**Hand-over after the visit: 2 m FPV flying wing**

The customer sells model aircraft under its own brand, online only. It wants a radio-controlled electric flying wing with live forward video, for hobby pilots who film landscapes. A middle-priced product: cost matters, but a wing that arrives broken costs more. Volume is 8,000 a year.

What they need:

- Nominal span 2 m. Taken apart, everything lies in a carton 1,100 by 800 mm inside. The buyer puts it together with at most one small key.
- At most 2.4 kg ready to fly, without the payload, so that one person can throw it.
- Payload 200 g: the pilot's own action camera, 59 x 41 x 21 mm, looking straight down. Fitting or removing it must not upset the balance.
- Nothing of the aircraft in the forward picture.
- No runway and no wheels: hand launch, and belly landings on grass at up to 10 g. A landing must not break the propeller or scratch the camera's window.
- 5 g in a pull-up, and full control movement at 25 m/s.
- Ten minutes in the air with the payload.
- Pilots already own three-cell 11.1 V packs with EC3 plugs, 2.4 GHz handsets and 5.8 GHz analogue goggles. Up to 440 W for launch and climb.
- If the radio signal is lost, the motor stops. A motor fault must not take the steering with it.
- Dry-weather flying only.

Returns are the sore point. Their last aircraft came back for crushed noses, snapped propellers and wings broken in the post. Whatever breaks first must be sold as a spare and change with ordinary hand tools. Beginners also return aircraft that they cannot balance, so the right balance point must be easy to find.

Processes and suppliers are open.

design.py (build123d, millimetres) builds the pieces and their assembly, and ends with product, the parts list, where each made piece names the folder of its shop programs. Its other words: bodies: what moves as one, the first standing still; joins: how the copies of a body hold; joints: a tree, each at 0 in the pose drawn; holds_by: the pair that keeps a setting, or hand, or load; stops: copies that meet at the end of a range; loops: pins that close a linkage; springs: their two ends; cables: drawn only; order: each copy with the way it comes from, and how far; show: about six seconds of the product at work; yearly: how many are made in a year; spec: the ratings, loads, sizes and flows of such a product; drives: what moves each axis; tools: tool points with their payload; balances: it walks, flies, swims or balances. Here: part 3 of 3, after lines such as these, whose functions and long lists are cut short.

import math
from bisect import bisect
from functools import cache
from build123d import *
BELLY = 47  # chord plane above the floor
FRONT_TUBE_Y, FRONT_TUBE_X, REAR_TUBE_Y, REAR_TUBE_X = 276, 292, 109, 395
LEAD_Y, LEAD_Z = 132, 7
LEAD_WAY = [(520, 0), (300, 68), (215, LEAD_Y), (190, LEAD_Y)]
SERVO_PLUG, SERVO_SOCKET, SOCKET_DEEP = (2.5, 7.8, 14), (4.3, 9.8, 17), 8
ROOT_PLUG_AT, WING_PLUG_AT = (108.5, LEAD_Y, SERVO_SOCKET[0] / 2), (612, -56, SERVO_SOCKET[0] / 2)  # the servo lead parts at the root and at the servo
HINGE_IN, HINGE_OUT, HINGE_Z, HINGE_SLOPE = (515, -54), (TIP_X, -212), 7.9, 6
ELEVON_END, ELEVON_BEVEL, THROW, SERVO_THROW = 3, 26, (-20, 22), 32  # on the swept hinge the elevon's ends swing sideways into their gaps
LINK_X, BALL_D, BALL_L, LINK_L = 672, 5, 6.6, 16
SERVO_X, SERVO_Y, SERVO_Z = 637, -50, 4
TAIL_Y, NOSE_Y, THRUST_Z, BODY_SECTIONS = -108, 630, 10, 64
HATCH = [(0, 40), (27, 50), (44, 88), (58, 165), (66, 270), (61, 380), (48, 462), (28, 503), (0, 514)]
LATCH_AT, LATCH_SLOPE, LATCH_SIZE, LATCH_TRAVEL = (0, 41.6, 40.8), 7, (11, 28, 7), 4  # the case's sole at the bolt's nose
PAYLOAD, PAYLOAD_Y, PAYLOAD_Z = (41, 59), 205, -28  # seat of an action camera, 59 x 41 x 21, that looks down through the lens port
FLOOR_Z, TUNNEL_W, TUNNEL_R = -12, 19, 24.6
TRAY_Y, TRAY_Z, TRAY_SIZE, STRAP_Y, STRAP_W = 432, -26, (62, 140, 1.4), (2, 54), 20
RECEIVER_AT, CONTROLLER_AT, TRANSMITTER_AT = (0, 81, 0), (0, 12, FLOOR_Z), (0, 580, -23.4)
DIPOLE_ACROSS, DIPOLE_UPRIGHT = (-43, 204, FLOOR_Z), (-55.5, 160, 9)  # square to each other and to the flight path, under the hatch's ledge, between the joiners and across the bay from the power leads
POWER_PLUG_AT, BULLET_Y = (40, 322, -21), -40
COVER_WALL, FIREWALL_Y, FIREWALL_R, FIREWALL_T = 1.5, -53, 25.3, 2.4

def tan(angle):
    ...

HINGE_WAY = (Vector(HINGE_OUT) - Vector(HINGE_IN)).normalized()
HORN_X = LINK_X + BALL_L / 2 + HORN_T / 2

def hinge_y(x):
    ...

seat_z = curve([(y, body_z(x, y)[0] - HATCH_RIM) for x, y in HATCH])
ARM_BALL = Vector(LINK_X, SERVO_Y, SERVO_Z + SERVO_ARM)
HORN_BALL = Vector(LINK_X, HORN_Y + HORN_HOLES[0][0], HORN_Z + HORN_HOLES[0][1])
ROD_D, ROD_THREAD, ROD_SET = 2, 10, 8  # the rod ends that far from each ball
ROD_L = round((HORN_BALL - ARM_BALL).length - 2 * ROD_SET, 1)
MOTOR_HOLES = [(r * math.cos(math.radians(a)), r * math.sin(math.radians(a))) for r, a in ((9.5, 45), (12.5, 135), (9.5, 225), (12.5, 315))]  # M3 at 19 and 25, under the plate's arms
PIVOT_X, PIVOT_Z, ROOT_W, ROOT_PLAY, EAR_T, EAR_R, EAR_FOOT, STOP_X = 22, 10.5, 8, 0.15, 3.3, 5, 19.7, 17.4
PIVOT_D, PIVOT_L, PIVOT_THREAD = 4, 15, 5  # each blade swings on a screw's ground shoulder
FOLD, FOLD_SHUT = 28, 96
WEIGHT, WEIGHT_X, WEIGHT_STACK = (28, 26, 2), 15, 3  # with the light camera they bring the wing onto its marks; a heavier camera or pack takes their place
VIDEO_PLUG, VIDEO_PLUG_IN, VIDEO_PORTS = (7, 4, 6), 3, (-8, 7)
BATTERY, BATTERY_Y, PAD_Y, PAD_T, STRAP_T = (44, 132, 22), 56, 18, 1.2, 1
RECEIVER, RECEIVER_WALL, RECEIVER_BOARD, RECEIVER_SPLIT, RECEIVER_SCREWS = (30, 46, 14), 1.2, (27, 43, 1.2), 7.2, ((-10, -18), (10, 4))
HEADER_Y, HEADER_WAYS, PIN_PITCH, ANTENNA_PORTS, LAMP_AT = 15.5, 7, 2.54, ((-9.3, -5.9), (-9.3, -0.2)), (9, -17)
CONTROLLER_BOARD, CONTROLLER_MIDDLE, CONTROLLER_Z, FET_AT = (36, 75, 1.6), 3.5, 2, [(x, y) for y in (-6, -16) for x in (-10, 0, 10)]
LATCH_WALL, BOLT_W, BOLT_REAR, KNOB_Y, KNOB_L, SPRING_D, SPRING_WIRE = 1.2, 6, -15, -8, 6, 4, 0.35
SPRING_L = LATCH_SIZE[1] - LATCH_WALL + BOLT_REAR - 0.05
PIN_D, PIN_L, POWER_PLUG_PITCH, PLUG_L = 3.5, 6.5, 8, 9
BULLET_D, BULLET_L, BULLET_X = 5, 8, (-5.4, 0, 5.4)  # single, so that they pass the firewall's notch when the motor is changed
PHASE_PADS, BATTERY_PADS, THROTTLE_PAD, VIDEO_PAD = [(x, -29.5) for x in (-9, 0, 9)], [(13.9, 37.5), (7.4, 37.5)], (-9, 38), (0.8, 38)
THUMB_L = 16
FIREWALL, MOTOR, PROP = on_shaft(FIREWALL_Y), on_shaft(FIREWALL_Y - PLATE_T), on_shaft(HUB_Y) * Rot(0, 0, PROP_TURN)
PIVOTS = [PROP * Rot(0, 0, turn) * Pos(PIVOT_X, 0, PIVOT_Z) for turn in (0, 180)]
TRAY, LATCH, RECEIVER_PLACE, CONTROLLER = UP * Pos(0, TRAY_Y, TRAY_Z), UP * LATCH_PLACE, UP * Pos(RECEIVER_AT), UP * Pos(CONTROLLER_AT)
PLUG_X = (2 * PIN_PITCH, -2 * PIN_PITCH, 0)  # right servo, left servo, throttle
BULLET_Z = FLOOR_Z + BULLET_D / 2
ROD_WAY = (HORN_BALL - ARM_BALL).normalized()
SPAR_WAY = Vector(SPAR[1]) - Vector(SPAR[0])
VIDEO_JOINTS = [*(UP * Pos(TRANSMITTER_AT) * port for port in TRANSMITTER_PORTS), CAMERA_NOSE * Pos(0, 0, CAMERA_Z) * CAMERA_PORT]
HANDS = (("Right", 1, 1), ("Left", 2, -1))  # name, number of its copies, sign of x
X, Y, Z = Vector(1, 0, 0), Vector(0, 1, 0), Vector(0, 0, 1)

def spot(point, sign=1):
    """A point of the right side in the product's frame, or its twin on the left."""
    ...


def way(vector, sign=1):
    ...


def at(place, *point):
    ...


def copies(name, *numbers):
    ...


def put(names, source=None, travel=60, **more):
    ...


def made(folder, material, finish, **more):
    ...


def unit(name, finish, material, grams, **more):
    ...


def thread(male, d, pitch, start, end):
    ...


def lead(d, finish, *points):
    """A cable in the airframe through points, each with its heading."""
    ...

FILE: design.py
def wing_steps(hand, n, sign):
    out, rod_way, inward = X * sign, Vector(way(ROD_WAY)), way(-SPAR_WAY, sign)
    return [
        {"group": f"lug {n}", "steps": [put(f"Root lug-{n}"), put(f"Insert M3-{n}", -Z, 10)]},
        {"group": f"elevon {n}", "steps": [put(f"{hand} elevon-1"), put(f"Horn plate-{n}", -Z, 20), put(f"Horn-{n}", Z, 20), put(copies("Horn screw", n, n + 2), Z, 30)]},
        {"group": f"servo {n}", "steps": [
            put(f"Pushrod-{n}"), put([f"Ball link-{n}", f"Link ball-{n}"], -rod_way, 15), put([f"Ball link-{n + 2}", f"Link ball-{n + 2}"], rod_way, 15),
            put([f"Servo case-{n}", f"Servo output-{n}"], -out, 20), put(f"Link bolt-{n}", out, 20), put(f"Link nut-{n}", -out, 10)]},
        {"group": f"spar {n}", "steps": [
            put(f"Spar-{n}"), put(f"Spar tie-{n + 2}", inward, 320), put(f"Spar tie-{n}", inward, 20), put(f"Front sleeve-{n}", out, 40), put(f"Rear sleeve-{n}", -out, 20)]},
        # the wing's lead is laid in the open panel, with its socket on the cover and its plug hanging out of the root
        {"group": f"cover {n}", "steps": [put(f"{hand} wing cover-1"), put(f"Servo socket-{n + 2}", Z, 20)]},
        {"group": f"wing {n}", "steps": [
            put(f"{hand} panel-1"), put(f"@spar {n}", -Z, 40), put(f"Tip tongue-{n}", -Z, 40), put(f"@lug {n}", -Z, 40), put(f"@cover {n}", -Z, 40), put(f"Servo plug-{n + 5}", path=[[sign * 26, 0, 0], [0, 0, 40]]),
            put(f"@elevon {n}", -Y, 60), put(f"Hinge strip-{n}", Z, 40), put(f"@servo {n}", Z, 40), put(f"Link bolt-{n + 2}", -out, 20), put(f"Link nut-{n + 2}", out, 10), put(f"{hand} fairing-1", Z, 40)]},
        {"group": f"skid {n}", "steps": [put(f"Tip skid-{n}"), put(f"Insert M3-{n + 2}", Z, 10)]},
        {"group": f"winglet {n}", "steps": [put(f"{hand} winglet-1"), put(f"@skid {n}", -Z, 20), put(f"Tip bush-{n}", Z, 20)]},
        put(f"{hand} fin-1", out, 300), put(f"Servo plug-{n + 3}", out, 40), put(f"@wing {n}", out, 300), put(f"Lock screw-{n}", -Z, 30), put(f"@winglet {n}", out, 40), put(f"Thumb screw-{n}", Z, 35)]


def wing_joins(hand, n):
    panel, cover = f"{hand} panel-1", f"{hand} wing cover-1"
    tubes = [f"Spar-{n}", f"Front sleeve-{n}", f"Rear sleeve-{n}"]
    glued = [cover, *tubes, *copies("Spar tie", n, n + 2), f"Root lug-{n}", f"Tip tongue-{n}", f"Hinge strip-{n}"]
    glued += [f"{hand} fairing-1", f"Servo case-{n}"]  # a contact glue, which peels off the foam when a servo is changed
    return [[name, panel, "glue"] for name in glued] + [
        [f"Hinge strip-{n}", f"{hand} elevon-1", "glue"], *([name, cover, "glue"] for name in tubes),
        [f"Spar tie-{n}", f"Front sleeve-{n}", "glue"], [f"Spar tie-{n + 2}", f"Rear sleeve-{n}", "glue"], *([name, f"Spar-{n}", "glue"] for name in copies("Spar tie", n, n + 2)),
        [f"Servo socket-{n}", "Lower body-1", "glue"], [f"Servo socket-{n + 2}", cover, "rests"],
        [f"Insert M3-{n}", f"Root lug-{n}", "press"], [f"Insert M3-{n + 2}", f"Tip skid-{n}", "press"],  # knurled, and melted in with a hot tip
        *([f"Tip {name}-{n}", f"{hand} winglet-1", "glue"] for name in ("skid", "bush")), [f"Lock socket-{n}", "Lower body-1", "glue"], [f"Tube guide-{n}", "Lower body-1", "glue"], [f"Tube guide-{n + 2}", "Lower body-1", "glue"]]


def wing_joints(hand, n, sign):
    side = hand.lower()
    return [{"name": f"{side} servo", "type": "hinge", "on": "airframe", "moves": f"{side} servo arm", "at": spot((LINK_X, SERVO_Y, SERVO_Z), sign), "axis": [1, 0, 0], "range": [-SERVO_THROW, SERVO_THROW]},
            {"name": f"{side} rod", "type": "ball", "on": f"{side} servo arm", "moves": f"{side} pushrod", "at": spot(ARM_BALL, sign), "axis": [1, 0, 0], "range": {"tilt": [-10, 10], "lean": [-10, 10], "turn": [-45, 45]}},
            {"name": f"{side} elevon", "type": "hinge", "on": "airframe", "moves": f"{side} elevon", "at": spot((HORN_X, hinge_y(HORN_X), HINGE_Z), sign), "axis": way(HINGE_WAY * sign, sign),
             "range": THROW, "flexes": f"Hinge strip-{n}"}]


def on_board(pad):
    return pad[0], CONTROLLER_AT[1] + pad[1], FLOOR_Z + CONTROLLER_Z + CONTROLLER_BOARD[2]


def servo_leads(sign):
    """From the header to the socket in the body's side; from the root's plug to the socket in the wing, with a loop at each end; and the servo's own."""
    x, y, z = abs(PLUG_X[sign < 0]), RECEIVER_AT[1] + HEADER_Y, RECEIVER_SPLIT + 2.5 + SERVO_PLUG[2]
    behind_socket, behind_plug = X * (SOCKET_DEEP - SERVO_SOCKET[2]), X * SERVO_PLUG[2]
    root, wing = Vector(ROOT_PLUG_AT), Vector(WING_PLUG_AT)
    body = [((x, y, z), Z), ((13, y + 14, z + 12), (0.6, 1, 0)), ((34, LEAD_Y - 3, 20), (1, 0.5, -0.9)), ((56, LEAD_Y, LEAD_Z), (1, 0, -0.2)), (root + behind_socket, X)]
    panel = [(root + behind_plug, X), (root + X * 26, X), ((150, 154, 4), Y), ((165, 184, 5), X), ((180, 154, 6), -Y), ((LEAD_WAY[2][0] - 12, LEAD_Y, LEAD_Z), X),
             ((228, 122, LEAD_Z), (85, -64, 0)), ((288, 77, LEAD_Z - 1), (85, -64, 0)), ((320, 61.8, 4), (220, -68, 0)), ((516, 1.2, 4), (220, -68, 0)),
             ((566, 12, 4), X), ((586, -8, 4), -Y), ((582, -36, 3), -Y), (wing + behind_socket, X)]
    servo = [(wing + behind_plug, X), ((SERVO_X, wing.Y, wing.Z), X)]
    return [lead(2.4, "orange plastic", *((Vector(p) + X * (sign - 1) * Vector(p).X, way(h, sign)) for p, h in points)) for points in (body, panel, servo)]


def antenna_lead(port, x, *points):
    """Out of the receiver's side, and forward over the rear joiner at x."""
    y, z = RECEIVER_AT[1] + port[1], RECEIVER_SPLIT + 1.4
    return lead(1.1, "grey plastic", ((port[0], y, z), -X), ((-18, y, z), -X), ((x, REAR_TUBE_Y, z), (-0.3, 1, 0)), *points)


def plug_end(place):
    """Where the lead leaves a video plug."""
    return (place * Pos(0, 0, VIDEO_PLUG[2])).position - Z * BELLY


FOAM, WHITE, BLACK, CARBON = "#eef0f2 plastic", "#f2f3f8 plastic", "black plastic", "#1c1c1e plastic"
MOTOR_NAME = "brushless outrunner motor, size 10, 1300 rpm/V, 11.1 V 440 W, with two 685 ball bearings"
SERVO_NAME = "13 g digital metal-gear servo 5 V 0.2 N m, with arm"
LINK_NAME = "ball link M2 with 5 mm ball"
LATCH_UP = Vector(0, -tan(LATCH_SLOPE), 1)
PLUG_Z, (PLUG_SIDE, PLUG_Y) = POWER_PLUG_AT[2] + 4, POWER_PLUG_AT[:2]
BATTERY_REAR, BATTERY_MID = TRAY_Y + BATTERY_Y - BATTERY[1] / 2, TRAY_Z + 14
PHASE_COLOURS = ("blue rubber", "black rubber", "red rubber")

product = {
    "name": "2 m FPV flying wing",
    "yearly": 8000,
    "pieces": {
        **{name: made(name.lower().replace(" ", "_"), "foam", FOAM) for name in (
            "Lower body", "Upper body", "Hatch", "Nose insert", *(f"{hand} {piece}" for hand, _, _ in HANDS for piece in ("panel", "wing cover", "elevon", "winglet", "fin")))},
        **{name: made(name.lower().replace(" ", "_"), "ABS", WHITE) for name in (
            "Latch case", "Latch keeper", "Lens cover", "Tube guide", "Lock socket", "Root lug", "Tip bush", "Tip skid", "Right fairing", "Left fairing", "Motor cover", "Spinner", "Nose frame", "Camera nose", "Battery tray")},
        "Tip tongue": made("tip_tongue", "PA6-GF30", WHITE),
        "Spar tie": made("spar_tie", "PA6-GF30", WHITE),
        "Latch bolt": made("latch_bolt", "PA6", WHITE),
        "Latch spring": made("latch_spring", "stainless steel 304", "stainless steel"),
        "Hinge strip": made("hinge_strip", "PET", WHITE, flexible=True),
        "Horn": made("horn", "PA6", WHITE),
        "Horn plate": made("horn_plate", "PA6", WHITE),
        "Pushrod": made("pushrod", "stainless steel 304", "stainless steel", threads=[thread(True, ROD_D, 0.4, (0, 0, 0), (0, 0, ROD_THREAD)), thread(True, ROD_D, 0.4, (0, 0, ROD_L), (0, 0, ROD_L - ROD_THREAD))]),
        "Motor mount": made("motor_mount", "PA6-GF30", BLACK),
        "Cross plate": made("cross_plate", "aluminium 5052-H32", "aluminium"),
        "Collet": made("collet", "aluminium 6061-T6", "aluminium"),
        "Collet cone": made("collet_cone", "aluminium 6061-T6", "aluminium"),
        "Hub": made("hub", "PA6-GF30", WHITE),
        "Blade": made("blade", "PA6-GF30", BLACK),
        "Weight": made("weight", "steel DC01", "zinc steel"),
        "Controller board": made("controller_board", "FR4", "green plastic"),
        "Heat spreader": made("heat_spreader", "aluminium 5052-H32", "aluminium"),
        "Receiver board": made("receiver_board", "FR4", "green plastic"),
        "Receiver base": made("receiver_base", "ABS", BLACK),
        "Receiver lid": made("receiver_lid", "ABS", BLACK),
        "Front joiner": unit("carbon tube 8 x 6 x 584", CARBON, "carbon fibre", 20),
        "Rear joiner": unit("carbon tube 8 x 6 x 790", CARBON, "carbon fibre", 27),
        "Spar": unit("carbon tube 8 x 6 x 795", CARBON, "carbon fibre", 27),
        "Front sleeve": unit("carbon tube 9 x 8.1 x 184", CARBON, "carbon fibre", 3.5),
        "Rear sleeve": unit("carbon tube 9 x 8.1 x 266", CARBON, "carbon fibre", 5),
        "Motor stator": unit(MOTOR_NAME, "copper", "steel", 68, threads=[thread(False, 3, 0.5, (x, y, 0), (x, y, 5.5)) for x, y in MOTOR_HOLES]),
        "Motor bearing": unit(MOTOR_NAME, "steel", "steel", 2),
        "Motor rotor": unit(MOTOR_NAME, "dark grey paint", "steel", 48),
        "Servo case": unit(SERVO_NAME, BLACK, "ABS", 11.5),
        "Servo output": unit(SERVO_NAME, WHITE, "PA6", 1.5),

        "Ball link": unit(LINK_NAME, BLACK, "PA6", 0.25, threads=[thread(False, ROD_D, 0.4, (0, 0, LINK_L), (0, 0, ROD_SET - 1.5))]),  # the rod forms its own tight thread in the nylon
        "Link ball": unit(LINK_NAME, "brass", "brass", 0.5),
        "Thumb screw": unit("nylon wing screw M3 x 16", WHITE, "PA6", 0.4, threads=[thread(True, 3, 0.5, (0, 0, 0), (0, 0, -THUMB_L))]),
        "Blade screw": unit("shoulder screw 4 x 15, M3 x 5, class 12.9", "brass", "steel", 2.2, threads=[thread(True, 3, 0.5, (0, 0, -PIVOT_L), (0, 0, -PIVOT_L - PIVOT_THREAD))]),  # yellow zinc
        "Camera": unit("FPV micro camera 19 mm, M12 lens, 5 V 0.5 W", BLACK, "ABS", 8),
        "Video transmitter": unit("5.8 GHz video transmitter 25 to 600 mW, 7 to 24 V 3 W, 5 V camera output, with heat sink and circularly polarised antenna", BLACK, "FR4", 16),
        "Video plug": unit("wire-to-board plug 1.25 mm with friction lock, 4 ways, 1 A", WHITE, "PA6", 0.1),
        "Battery": unit("lithium polymer battery 3S 11.1 V 3200 mAh 30C", "#2a4fa0 plastic", "LiPo", 265),
        "Hook pad": unit("self-adhesive hook tape 25 x 100", "black fabric", "fabric", 1),
        "Strap": unit("hook-and-loop strap 20 mm", "black fabric", "fabric", 2),
        "Power plug": unit("EC3 device plug 60 A", "#1f5fd0 plastic", "PA6", 2),
        "Power socket": unit("EC3 battery socket 60 A", "#1f5fd0 plastic", "PA6", 2),
        "Motor plug": unit("3.5 mm bullet plug 60 A, sleeved", BLACK, "brass", 0.7),
        "Motor socket": unit("3.5 mm bullet socket 60 A, sleeved", BLACK, "brass", 0.7),
        "Transistor": unit("N-channel MOSFET 30 V 100 A 1.1 milliohm, 5 x 6", BLACK, "epoxy", 0.1),
        "Thermal pad": unit("thermal pad 28 x 17 x 1", "grey rubber", "silicone", 1),
        "Tape pad": unit("double-sided foam tape 30 x 54", "grey rubber", "foam", 0.5),
        "Shrink sleeve": unit("heat-shrink sleeve 55 mm flat, 78 long", "clear", "PVC", 3, flexible=True),
        "Antenna": unit("self-adhesive 2.4 GHz dipole antenna with U.FL plug", BLACK, "FR4", 0.5),
        "Servo header": unit("pin header 3 x 7, 2.54 mm", BLACK, "PA6", 1.2),
        "Servo plug": unit("three-pin servo plug 2.54 mm, 3 A", BLACK, "PA6", 0.4),
        "Servo socket": unit("three-pin servo socket 2.54 mm with keyed shroud, 3 A", BLACK, "PA6", 0.6),
        # the hub nut and the motor, spinner, lock and nose screws carry a patch of thread locker
        **{name: {"bought": size} for name, size in {
            "Magnet": "MAGNET 5x2", "Lock screw": "ISO7380 M3x8", "Insert M3": "INSERT M3x4", "Insert M2": "INSERT M2x4", "Horn screw": "TAPPING 2.2x13", "Receiver screw": "TAPPING 2.2x13",
            "Link bolt": "ISO4762 M2x12", "Link nut": "ISO10511 M2", "Plate screw": "TAPPING 2.9x9.5", "Motor screw": "ISO7045 M3x6", "Cover screw": "TAPPING 2.2x9.5", "Hub washer": "ISO7089 M8",
            "Hub nut": "ISO4032 M8", "Blade nut": "ISO10511 M3", "Spinner screw": "ISO4762 M3x20", "Nose screw": "ISO4762 M2x10"}.items()},
    },
    "bodies": {
        "airframe": ["Lower body-1"],
        "rotor": ["Motor rotor-1", "Collet-1", "Collet cone-1", "Hub-1", "Hub washer-1", "Hub nut-1", "Spinner-1", "Spinner screw-1", *copies("Blade screw", 1, 2), *copies("Blade nut", 1, 2)],
        "first blade": ["Blade-1"],
        "second blade": ["Blade-2"],
        "latch bolt": ["Latch bolt-1"],
        **{f"{hand.lower()} {body}": names for hand, n, _ in HANDS for body, names in (
            ("servo arm", [f"Servo output-{n}", f"Link ball-{n}", f"Link bolt-{n}", f"Link nut-{n}"]),
            ("pushrod", [f"Pushrod-{n}", *copies("Ball link", n, n + 2)]),
            ("elevon", [f"{hand} elevon-1", f"Horn-{n}", f"Horn plate-{n}", *copies("Horn screw", n, n + 2), f"Link ball-{n + 2}", f"Link bolt-{n + 2}", f"Link nut-{n + 2}"]))},
    },
    "joins": [
        *(join for hand, n, _ in HANDS for join in wing_joins(hand, n)),
        *([name, "Lower body-1", "glue"] for name in ("Upper body-1", "Motor mount-1", "Nose frame-1", "Battery tray-1")),
        ["Motor mount-1", "Upper body-1", "glue"], ["Nose frame-1", "Upper body-1", "glue"], ["Latch case-1", "Hatch-1", "glue"], ["Latch keeper-1", "Upper body-1", "glue"],
        *([name, "Lower body-1", "glue"] for name in ("Receiver base-1", "Antenna-1", "Shrink sleeve-1", "Video transmitter-1")),  # double-sided tape, which peels off for a change
        ["Antenna-2", "Upper body-1", "glue"], ["Hook pad-1", "Battery tray-1", "glue"], ["Tape pad-1", "Controller board-1", "glue"], ["Tape pad-1", "Shrink sleeve-1", "glue"],  # self-adhesive
        *([f"Magnet-{n}", "Upper body-1", "glue"] for n in (1, 2)), *([f"Magnet-{n}", "Hatch-1", "glue"] for n in (3, 4)), *([f"Magnet-{n}", f"Magnet-{n + 2}", "magnet"] for n in (1, 2)),
        *([f"Insert M2-{n}", "Nose frame-1", "press"] for n in (1, 2)),  # knurled, and melted in with a hot tip
        ["Lens cover-1", "Lower body-1", "press"], ["Camera-1", "Nose insert-1", "press"],
        ["Collet-1", "Motor rotor-1", "clamp"],  # the hub nut draws the slit collet into its cone; no screw crosses the slit
        *([f"Strap-{n}", name, "tie"] for n in (1, 2) for name in ("Battery-1", "Battery tray-1")),  # drawn tight and closed by hook and loop
        ["Power plug-1", "Power socket-1", "press"], *([f"Motor plug-{n}", f"Motor socket-{n}", "press"] for n in (1, 2, 3)),  # sprung contacts, pulled apart by hand
        *([f"Servo plug-{n}", "Servo header-1", "press"] for n in (1, 2, 3)),  # sprung contacts too
        *([f"Servo plug-{n + 3}", f"Servo socket-{n}", "press"] for n in (1, 2, 3, 4)),
        *([f"Video plug-{n}", name, "press"] for n, name in enumerate(("Video transmitter-1", "Video transmitter-1", "Camera-1"), 1)),
        *([name, "Lower body-1", "rests"] for name in ("Power plug-1", *copies("Motor plug", 1, 2, 3))),  # their stiff leads keep them there in flight
        *([f"Transistor-{n}", "Controller board-1", "solder"] for n in range(1, 7)), ["Servo header-1", "Receiver board-1", "solder"],
        *(["Thermal pad-1", name, "glue"] for name in ("Heat spreader-1", *copies("Transistor", *range(1, 7)))),  # the pad is only tacky, and the sleeve presses it down
    ],
    "joints": [
        {"name": "propeller", "type": "hinge", "on": "airframe", "moves": "rotor", "at": at(MOTOR, 0, 0, 16), "axis": [0, 1, 0]},
        *({"name": f"{name} fold", "type": "hinge", "on": "rotor", "moves": f"{name} blade", "at": at(pivot, 0, 0, 0), "axis": way(pivot.position - (pivot * Pos(0, 1, 0)).position), "range": [-FOLD, FOLD_SHUT - FOLD], "holds_by": "load"}
          for name, pivot in zip(("first", "second"), PIVOTS)),
        *(joint for hand in HANDS for joint in wing_joints(*hand)),
        {"name": "latch", "type": "slide", "on": "airframe", "moves": "latch bolt", "at": at(LATCH, 0, KNOB_Y, 3), "axis": way((0, 1, tan(LATCH_SLOPE))), "range": [0, LATCH_TRAVEL]},
    ],
    "loops": [{"between": [f"{hand.lower()} pushrod", f"{hand.lower()} elevon"], "type": "ball", "at": spot(HORN_BALL, sign), "axis": [1, 0, 0]} for hand, _, sign in HANDS],
    "stops": [{"joint": "latch", "at": end, "between": ["Latch bolt-1", "Latch case-1"]} for end in (0, LATCH_TRAVEL)]
    + [{"joint": f"{name} fold", "at": end - FOLD, "between": [f"Blade-{n}", stop]} for n, name in ((1, "first"), (2, "second")) for end, stop in ((0, "Hub-1"), (FOLD_SHUT, "Spinner-1"))],
    "springs": [{"copy": "Latch spring-1", "from": ["latch bolt", at(LATCH, 0, BOLT_REAR, 2.8)], "to": ["airframe", at(LATCH, 0, BOLT_REAR - SPRING_L, 2.8)]}],
    "drives": [
        # 1300 rpm/V gives 7.3 mN m an ampere: 0.29 N m at 40 A, at about 10,500 rpm under load
        {"joint": "propeller", "by": ["Motor stator-1", "Motor rotor-1"], "rated": 0.22, "peak": 0.29, "speed": 63000},
        *({"joint": f"{hand.lower()} servo", "by": [f"Servo case-{n}", f"Servo output-{n}"], "rated": 0.1, "peak": 0.2, "speed": 460} for hand, n, _ in HANDS),
    ],
    "tools": [{"on": "Lower body-1", "at": spot((0, PAYLOAD_Y, PAYLOAD_Z)), "payload_kg": 0.2}],  # in the belly's camera seat it moves the balance point 2 mm
    "balances": True,
    # Rails: 11.1 V, 40 A from the battery through the EC3 plug and the controller's 60 A fuse to its bridges, whose current the controller measures and limits.
    # 11.1 V, 2 A, taken ahead of that fuse through one of 5 A: it feeds the 5 V, 3 A regulator, which reaches the receiver's header
    # through the throttle lead, and through a 1 A fuse the video transmitter (0.3 A), which gives the camera 5 V. 3.3 V, 0.2 A on the receiver, which picks the better of its two antennas.
    # Motor: the controller's three half bridges, by three phase leads; sensorless, braked by shorting the phases. Servos: three-wire leads from the header, with a plug at the root and at the servo; they have their own potentiometers.
    # Gyros and accelerometers sit on the receiver. There is no stop button: loss of signal cuts the motor, and the EC3 plug isolates the battery.
    # A flight pack has no protection board: the controller measures its voltage and cuts the motor before it is flat, and it is charged outside the aircraft.
    # Servo and throttle leads have three cores, the video feed two and the camera's lead three; each is drawn as one, and the pack's balance lead is left off
    "cables": [
        *(lead(3.5, colour, ((x, BATTERY_REAR, BATTERY_MID), -Y), ((PLUG_SIDE + dx, PLUG_Y + PLUG_L, PLUG_Z), -Y)) for colour, x, dx in (("red rubber", 18, 4), ("black rubber", 14, -4))),
        # the power leads run side by side along the right of the bay
        *(lead(3.5, colour, ((PLUG_SIDE + side * 4, PLUG_Y - PLUG_L, PLUG_Z), -Y), *(((x + side * 1.9, y, z), -Y) for x, y, z in ((37, FRONT_TUBE_Y, 7.5), (30, 190, 4), (25, REAR_TUBE_Y, 7.5))),
               ((20.5 + side * 1.9, 72, -4), (-0.3, -1, 0)), ((12.6 + side * 2.4, 57, -4.5), (-0.4, -1, 0)), (on_board(pad), (0, -1, -1)))
          for colour, side, pad in zip(("red rubber", "black rubber"), (1, -1), BATTERY_PADS)),
        # the loop in each phase lead pays out 50 mm, so that the bullets come out behind the firewall
        *(lead(3.5, colour, ((x, BULLET_Y + BULLET_L, BULLET_Z), Y), ((up, -25.5, -3), (0, 0.35, 1)), ((up, -23, 10), Z), (((up + down) / 2, -35, 22), -Y), ((down, -47, 10), -Z),
               ((down, -36, -2), (0, 1, -0.15)), ((down, -27, -3), (0, 1, -0.1)), (on_board(pad), (0, 1, -1)))
          for x, pad, colour, up, down in zip(BULLET_X, PHASE_PADS, PHASE_COLOURS, (-5.8, -1.6, 5.8), (-9.8, 2.1, 9.8))),
        *(lead(3.5, colour, ((x * 0.8, FIREWALL_Y - 6, -8.8), Y), ((x, BULLET_Y - BULLET_L, BULLET_Z), Y)) for x, colour in zip(BULLET_X, PHASE_COLOURS)),
        lead(2.4, "orange plastic", (on_board(THROTTLE_PAD), (0, 1, 1)), ((-12, 57, -4), (-0.8, 1, 0.3)), ((-20, 63, 7), (0, 0.3, 1)), ((-13, 71, 22), (0.5, 0.8, 0.6)), ((-2, 89, 33), (0.3, 1, 0)),
             ((0, RECEIVER_AT[1] + HEADER_Y, RECEIVER_SPLIT + 2.5 + SERVO_PLUG[2]), -Z)),
        *servo_leads(1), *servo_leads(-1),
        antenna_lead(ANTENNA_PORTS[0], -39, ((-44, 136, 2), Y), (Vector(DIPOLE_UPRIGHT) + X * 0.6, (-0.6, 1, 0.3))),
        antenna_lead(ANTENNA_PORTS[1], -35, ((-39, 160, -4), Y), (Vector(DIPOLE_ACROSS) + Z * 0.6, (0, 1, -0.3))),
        lead(2, "red plastic", (on_board(VIDEO_PAD), (0, 1, 1)), ((3, 57, -7.5), (0.8, 1, -0.3)), ((15.5, 66, -9.5), (0.5, 1, 0)), ((21, REAR_TUBE_Y, -8), Y), ((23, FRONT_TUBE_Y, -8), Y), ((27, 420, 3), Y),
             ((26, 530, 4), Y), ((27, 560, -10), (0, 1, -0.9)), (plug_end(VIDEO_JOINTS[0]), -X)),
        # the camera's lead pays out 100 mm when the nose comes off
        lead(2, "yellow plastic", (plug_end(VIDEO_JOINTS[1]), X), ((30, 583, -5), (0, -0.4, 1)), ((14, 570, 10), -X), ((-18, 572, 8), (-1, 0.3, -0.2)), ((-24, 594, 2), (0.3, 1, 0)), ((-5, 616, 0), (0.5, 1, 0)),
             ((0, NOSE_Y + 6, 0), Y), (plug_end(VIDEO_JOINTS[2]), Y)),
    ],
    "order": [
        put("Lower body-1"),
        put([*copies("Lock socket", 1, 2), *copies("Tube guide", 1, 2, 3, 4), *copies("Servo socket", 1, 2), "Video transmitter-1", "Antenna-1"], Z, 60),
        put(copies("Video plug", 1, 2), path=[[6, 0, 0], [0, 0, 60]]),
        {"group": "tray", "steps": [put("Battery tray-1"), put("Hook pad-1", Z, 20), put(copies("Strap", 1, 2), in_place="threaded")]},
        put("@tray", Z, 60), put("Lens cover-1", -Z, 25),
        {"group": "controller", "steps": [put("Controller board-1"), put(copies("Transistor", *range(1, 7)), Z, 10), put("Thermal pad-1", Z, 10), put("Heat spreader-1", Z, 10), put("Tape pad-1", -Z, 10), put("Shrink sleeve-1", -Y, 80)]},  # it goes on wide and is then shrunk
        put("@controller", Z, 40),
        {"group": "motor", "steps": [put(["Motor stator-1", *copies("Motor bearing", 1, 2), "Motor rotor-1"]), put("Cross plate-1", Y, 10), put(copies("Motor screw", 1, 2, 3, 4), Y, 15), put("Motor mount-1", Y, 15),
                                     put(copies("Plate screw", 1, 2, 3, 4), -Y, 60)]},
        put("@motor", Z, 60),
        *(step for n in (1, 2, 3) for step in ({"group": f"bullet {n}", "steps": [put(f"Motor socket-{n}"), put(f"Motor plug-{n}", -Y, 12)]}, put(f"@bullet {n}", Z, 50))),
        {"group": "receiver", "steps": [put("Receiver board-1"), put("Servo header-1", Z, 15), put("Receiver base-1", -Z, 15), put("Receiver lid-1", Z, 20), put(copies("Receiver screw", 1, 2), Z, 20)]},
        put("@receiver", Z, 30),
        put("Upper body-1", Z, 100), put(copies("Magnet", 1, 2), Z, 40), put("Antenna-2", path=[[15, 0, 0], [0, 0, 80]]),
        {"group": "nose frame", "steps": [put("Nose frame-1"), put(copies("Insert M2", 1, 2), Y, 10)]},
        put("@nose frame", Y, 20),
        {"group": "hub", "steps": [put("Collet-1"), put("Collet cone-1", -Y, 40), put("Hub-1", -Y, 40), put(copies("Blade", 1, 2), -Y, 30),
                                   *(step for n, pivot in enumerate(PIVOTS, 1) for up in [(pivot * Pos(0, 1, 0)).position - pivot.position] for step in (put(f"Blade screw-{n}", -up, 25), put(f"Blade nut-{n}", up, 12)))]},
        put("@hub", -Y, 35), put("Hub washer-1", -Y, 25), put("Hub nut-1", -Y, 25), put("Spinner-1", -Y, 40), put("Spinner screw-1", -Y, 55),
        put("Motor cover-1", Z, 50), put(copies("Cover screw", 1, 2), -Z, 30),  # after the nut, so that a spanner reaches the collet's flats
        put(["Front joiner-1", "Rear joiner-1"], X, 560),
        *(step for hand in HANDS for step in wing_steps(*hand)),
        put(copies("Servo plug", 1, 2), Z, 60), put("Servo plug-3", Z, 60),
        {"group": "nose", "steps": [put("Nose insert-1"), put("Camera-1", -Y, 65), put("Video plug-3", -Y, 40), *(put(copies("Weight", k, k + WEIGHT_STACK), -Y, 35) for k in range(1, WEIGHT_STACK + 1)), put("Camera nose-1", Y, 75)]},
        put("@nose", Y, 25), put(copies("Nose screw", 1, 2), Y, 60),
        put("Battery-1", path=[[0, -BATTERY[1], 0], [0, 0, 110]]),  # it slides forward through the slack straps
        {"group": "power plugs", "steps": [put("Power socket-1"), put("Power plug-1", -Y, 12)]},
        put("@power plugs", Z, 100),
        {"group": "latch", "steps": [put("Latch case-1"), put("Latch bolt-1", -LATCH_UP, 15), put("Latch spring-1", -LATCH_UP, 15)]},
        {"group": "hatch", "steps": [put("Hatch-1"), put(copies("Magnet", 3, 4), -Z, 20), put("@latch", Z, 20)]},
        put("@hatch", (0, -1, 0.45), 80, turn={"at": spot((0, HATCH[-1][1], seat_z(HATCH[-1][1]) + 2)), "axis": [-1, 0, 0], "angle": 10}),
        put("Latch keeper-1", LATCH_UP, 20),  # glued with the hatch shut, which sets the bolt's play
    ],
    "show": [
        {"move": {"first fold": -FOLD, "second fold": -FOLD, "propeller": 180}, "seconds": 0.8},
        {"move": {"propeller": 1080, "right servo": -SERVO_THROW, "left servo": -SERVO_THROW}, "seconds": 1, "steady": True},  # pitch
        {"move": {"propeller": 1980, "right servo": SERVO_THROW, "left servo": SERVO_THROW}, "seconds": 1, "steady": True},
        {"move": {"propeller": 2880, "right servo": -SERVO_THROW}, "seconds": 1, "steady": True},  # roll
        {"move": {"propeller": 3780, "right servo": SERVO_THROW, "left servo": -SERVO_THROW}, "seconds": 1, "steady": True},
        {"move": {"propeller": 3960, "right servo": 0, "left servo": 0, "first fold": 90 - FOLD, "second fold": 90 - FOLD}, "seconds": 1.2},  # glide
    ],
    "spec": {
        "size": [1989, 1036, None], "grams": 1899, "volts": 11.1, "watts": 440,
        # an elevon's hinge moment at 25 m/s and full throw, against the servo's rated torque, in N mm
        "work": [{"drive": f"{hand.lower()} servo", "by": "motor", "out": f"{hand.lower()} elevon", "travel": 40, "newtons": 100, "rated": 100} for hand, _, _ in HANDS],
        "loads": [
            *({"on": f"Blade screw-{n}", "newtons": 830, "way": way(pivot.position - (PROP * Pos(0, 0, PIVOT_Z)).position), "at": at(pivot, 0, 0, 0)}
              for n, pivot in enumerate(PIVOTS, 1)),  # the blades pull against each other, hardest in a dive on a full pack
            {"on": "Hub-1", "newtons": 20, "way": [0, 1, 0]},  # static thrust
            {"on": "Motor stator-1", "newtons": 17, "way": [0, 0, -1], "at": at(MOTOR, 0, 0, 34)},  # motor and propeller in a belly landing of 10 g
            {"on": "Right panel-1", "newtons": 25, "way": [0, 0, 1], "at": spot((480, 100, 0))},  # lift less the panel's weight at 5 g
        ],
    },
}
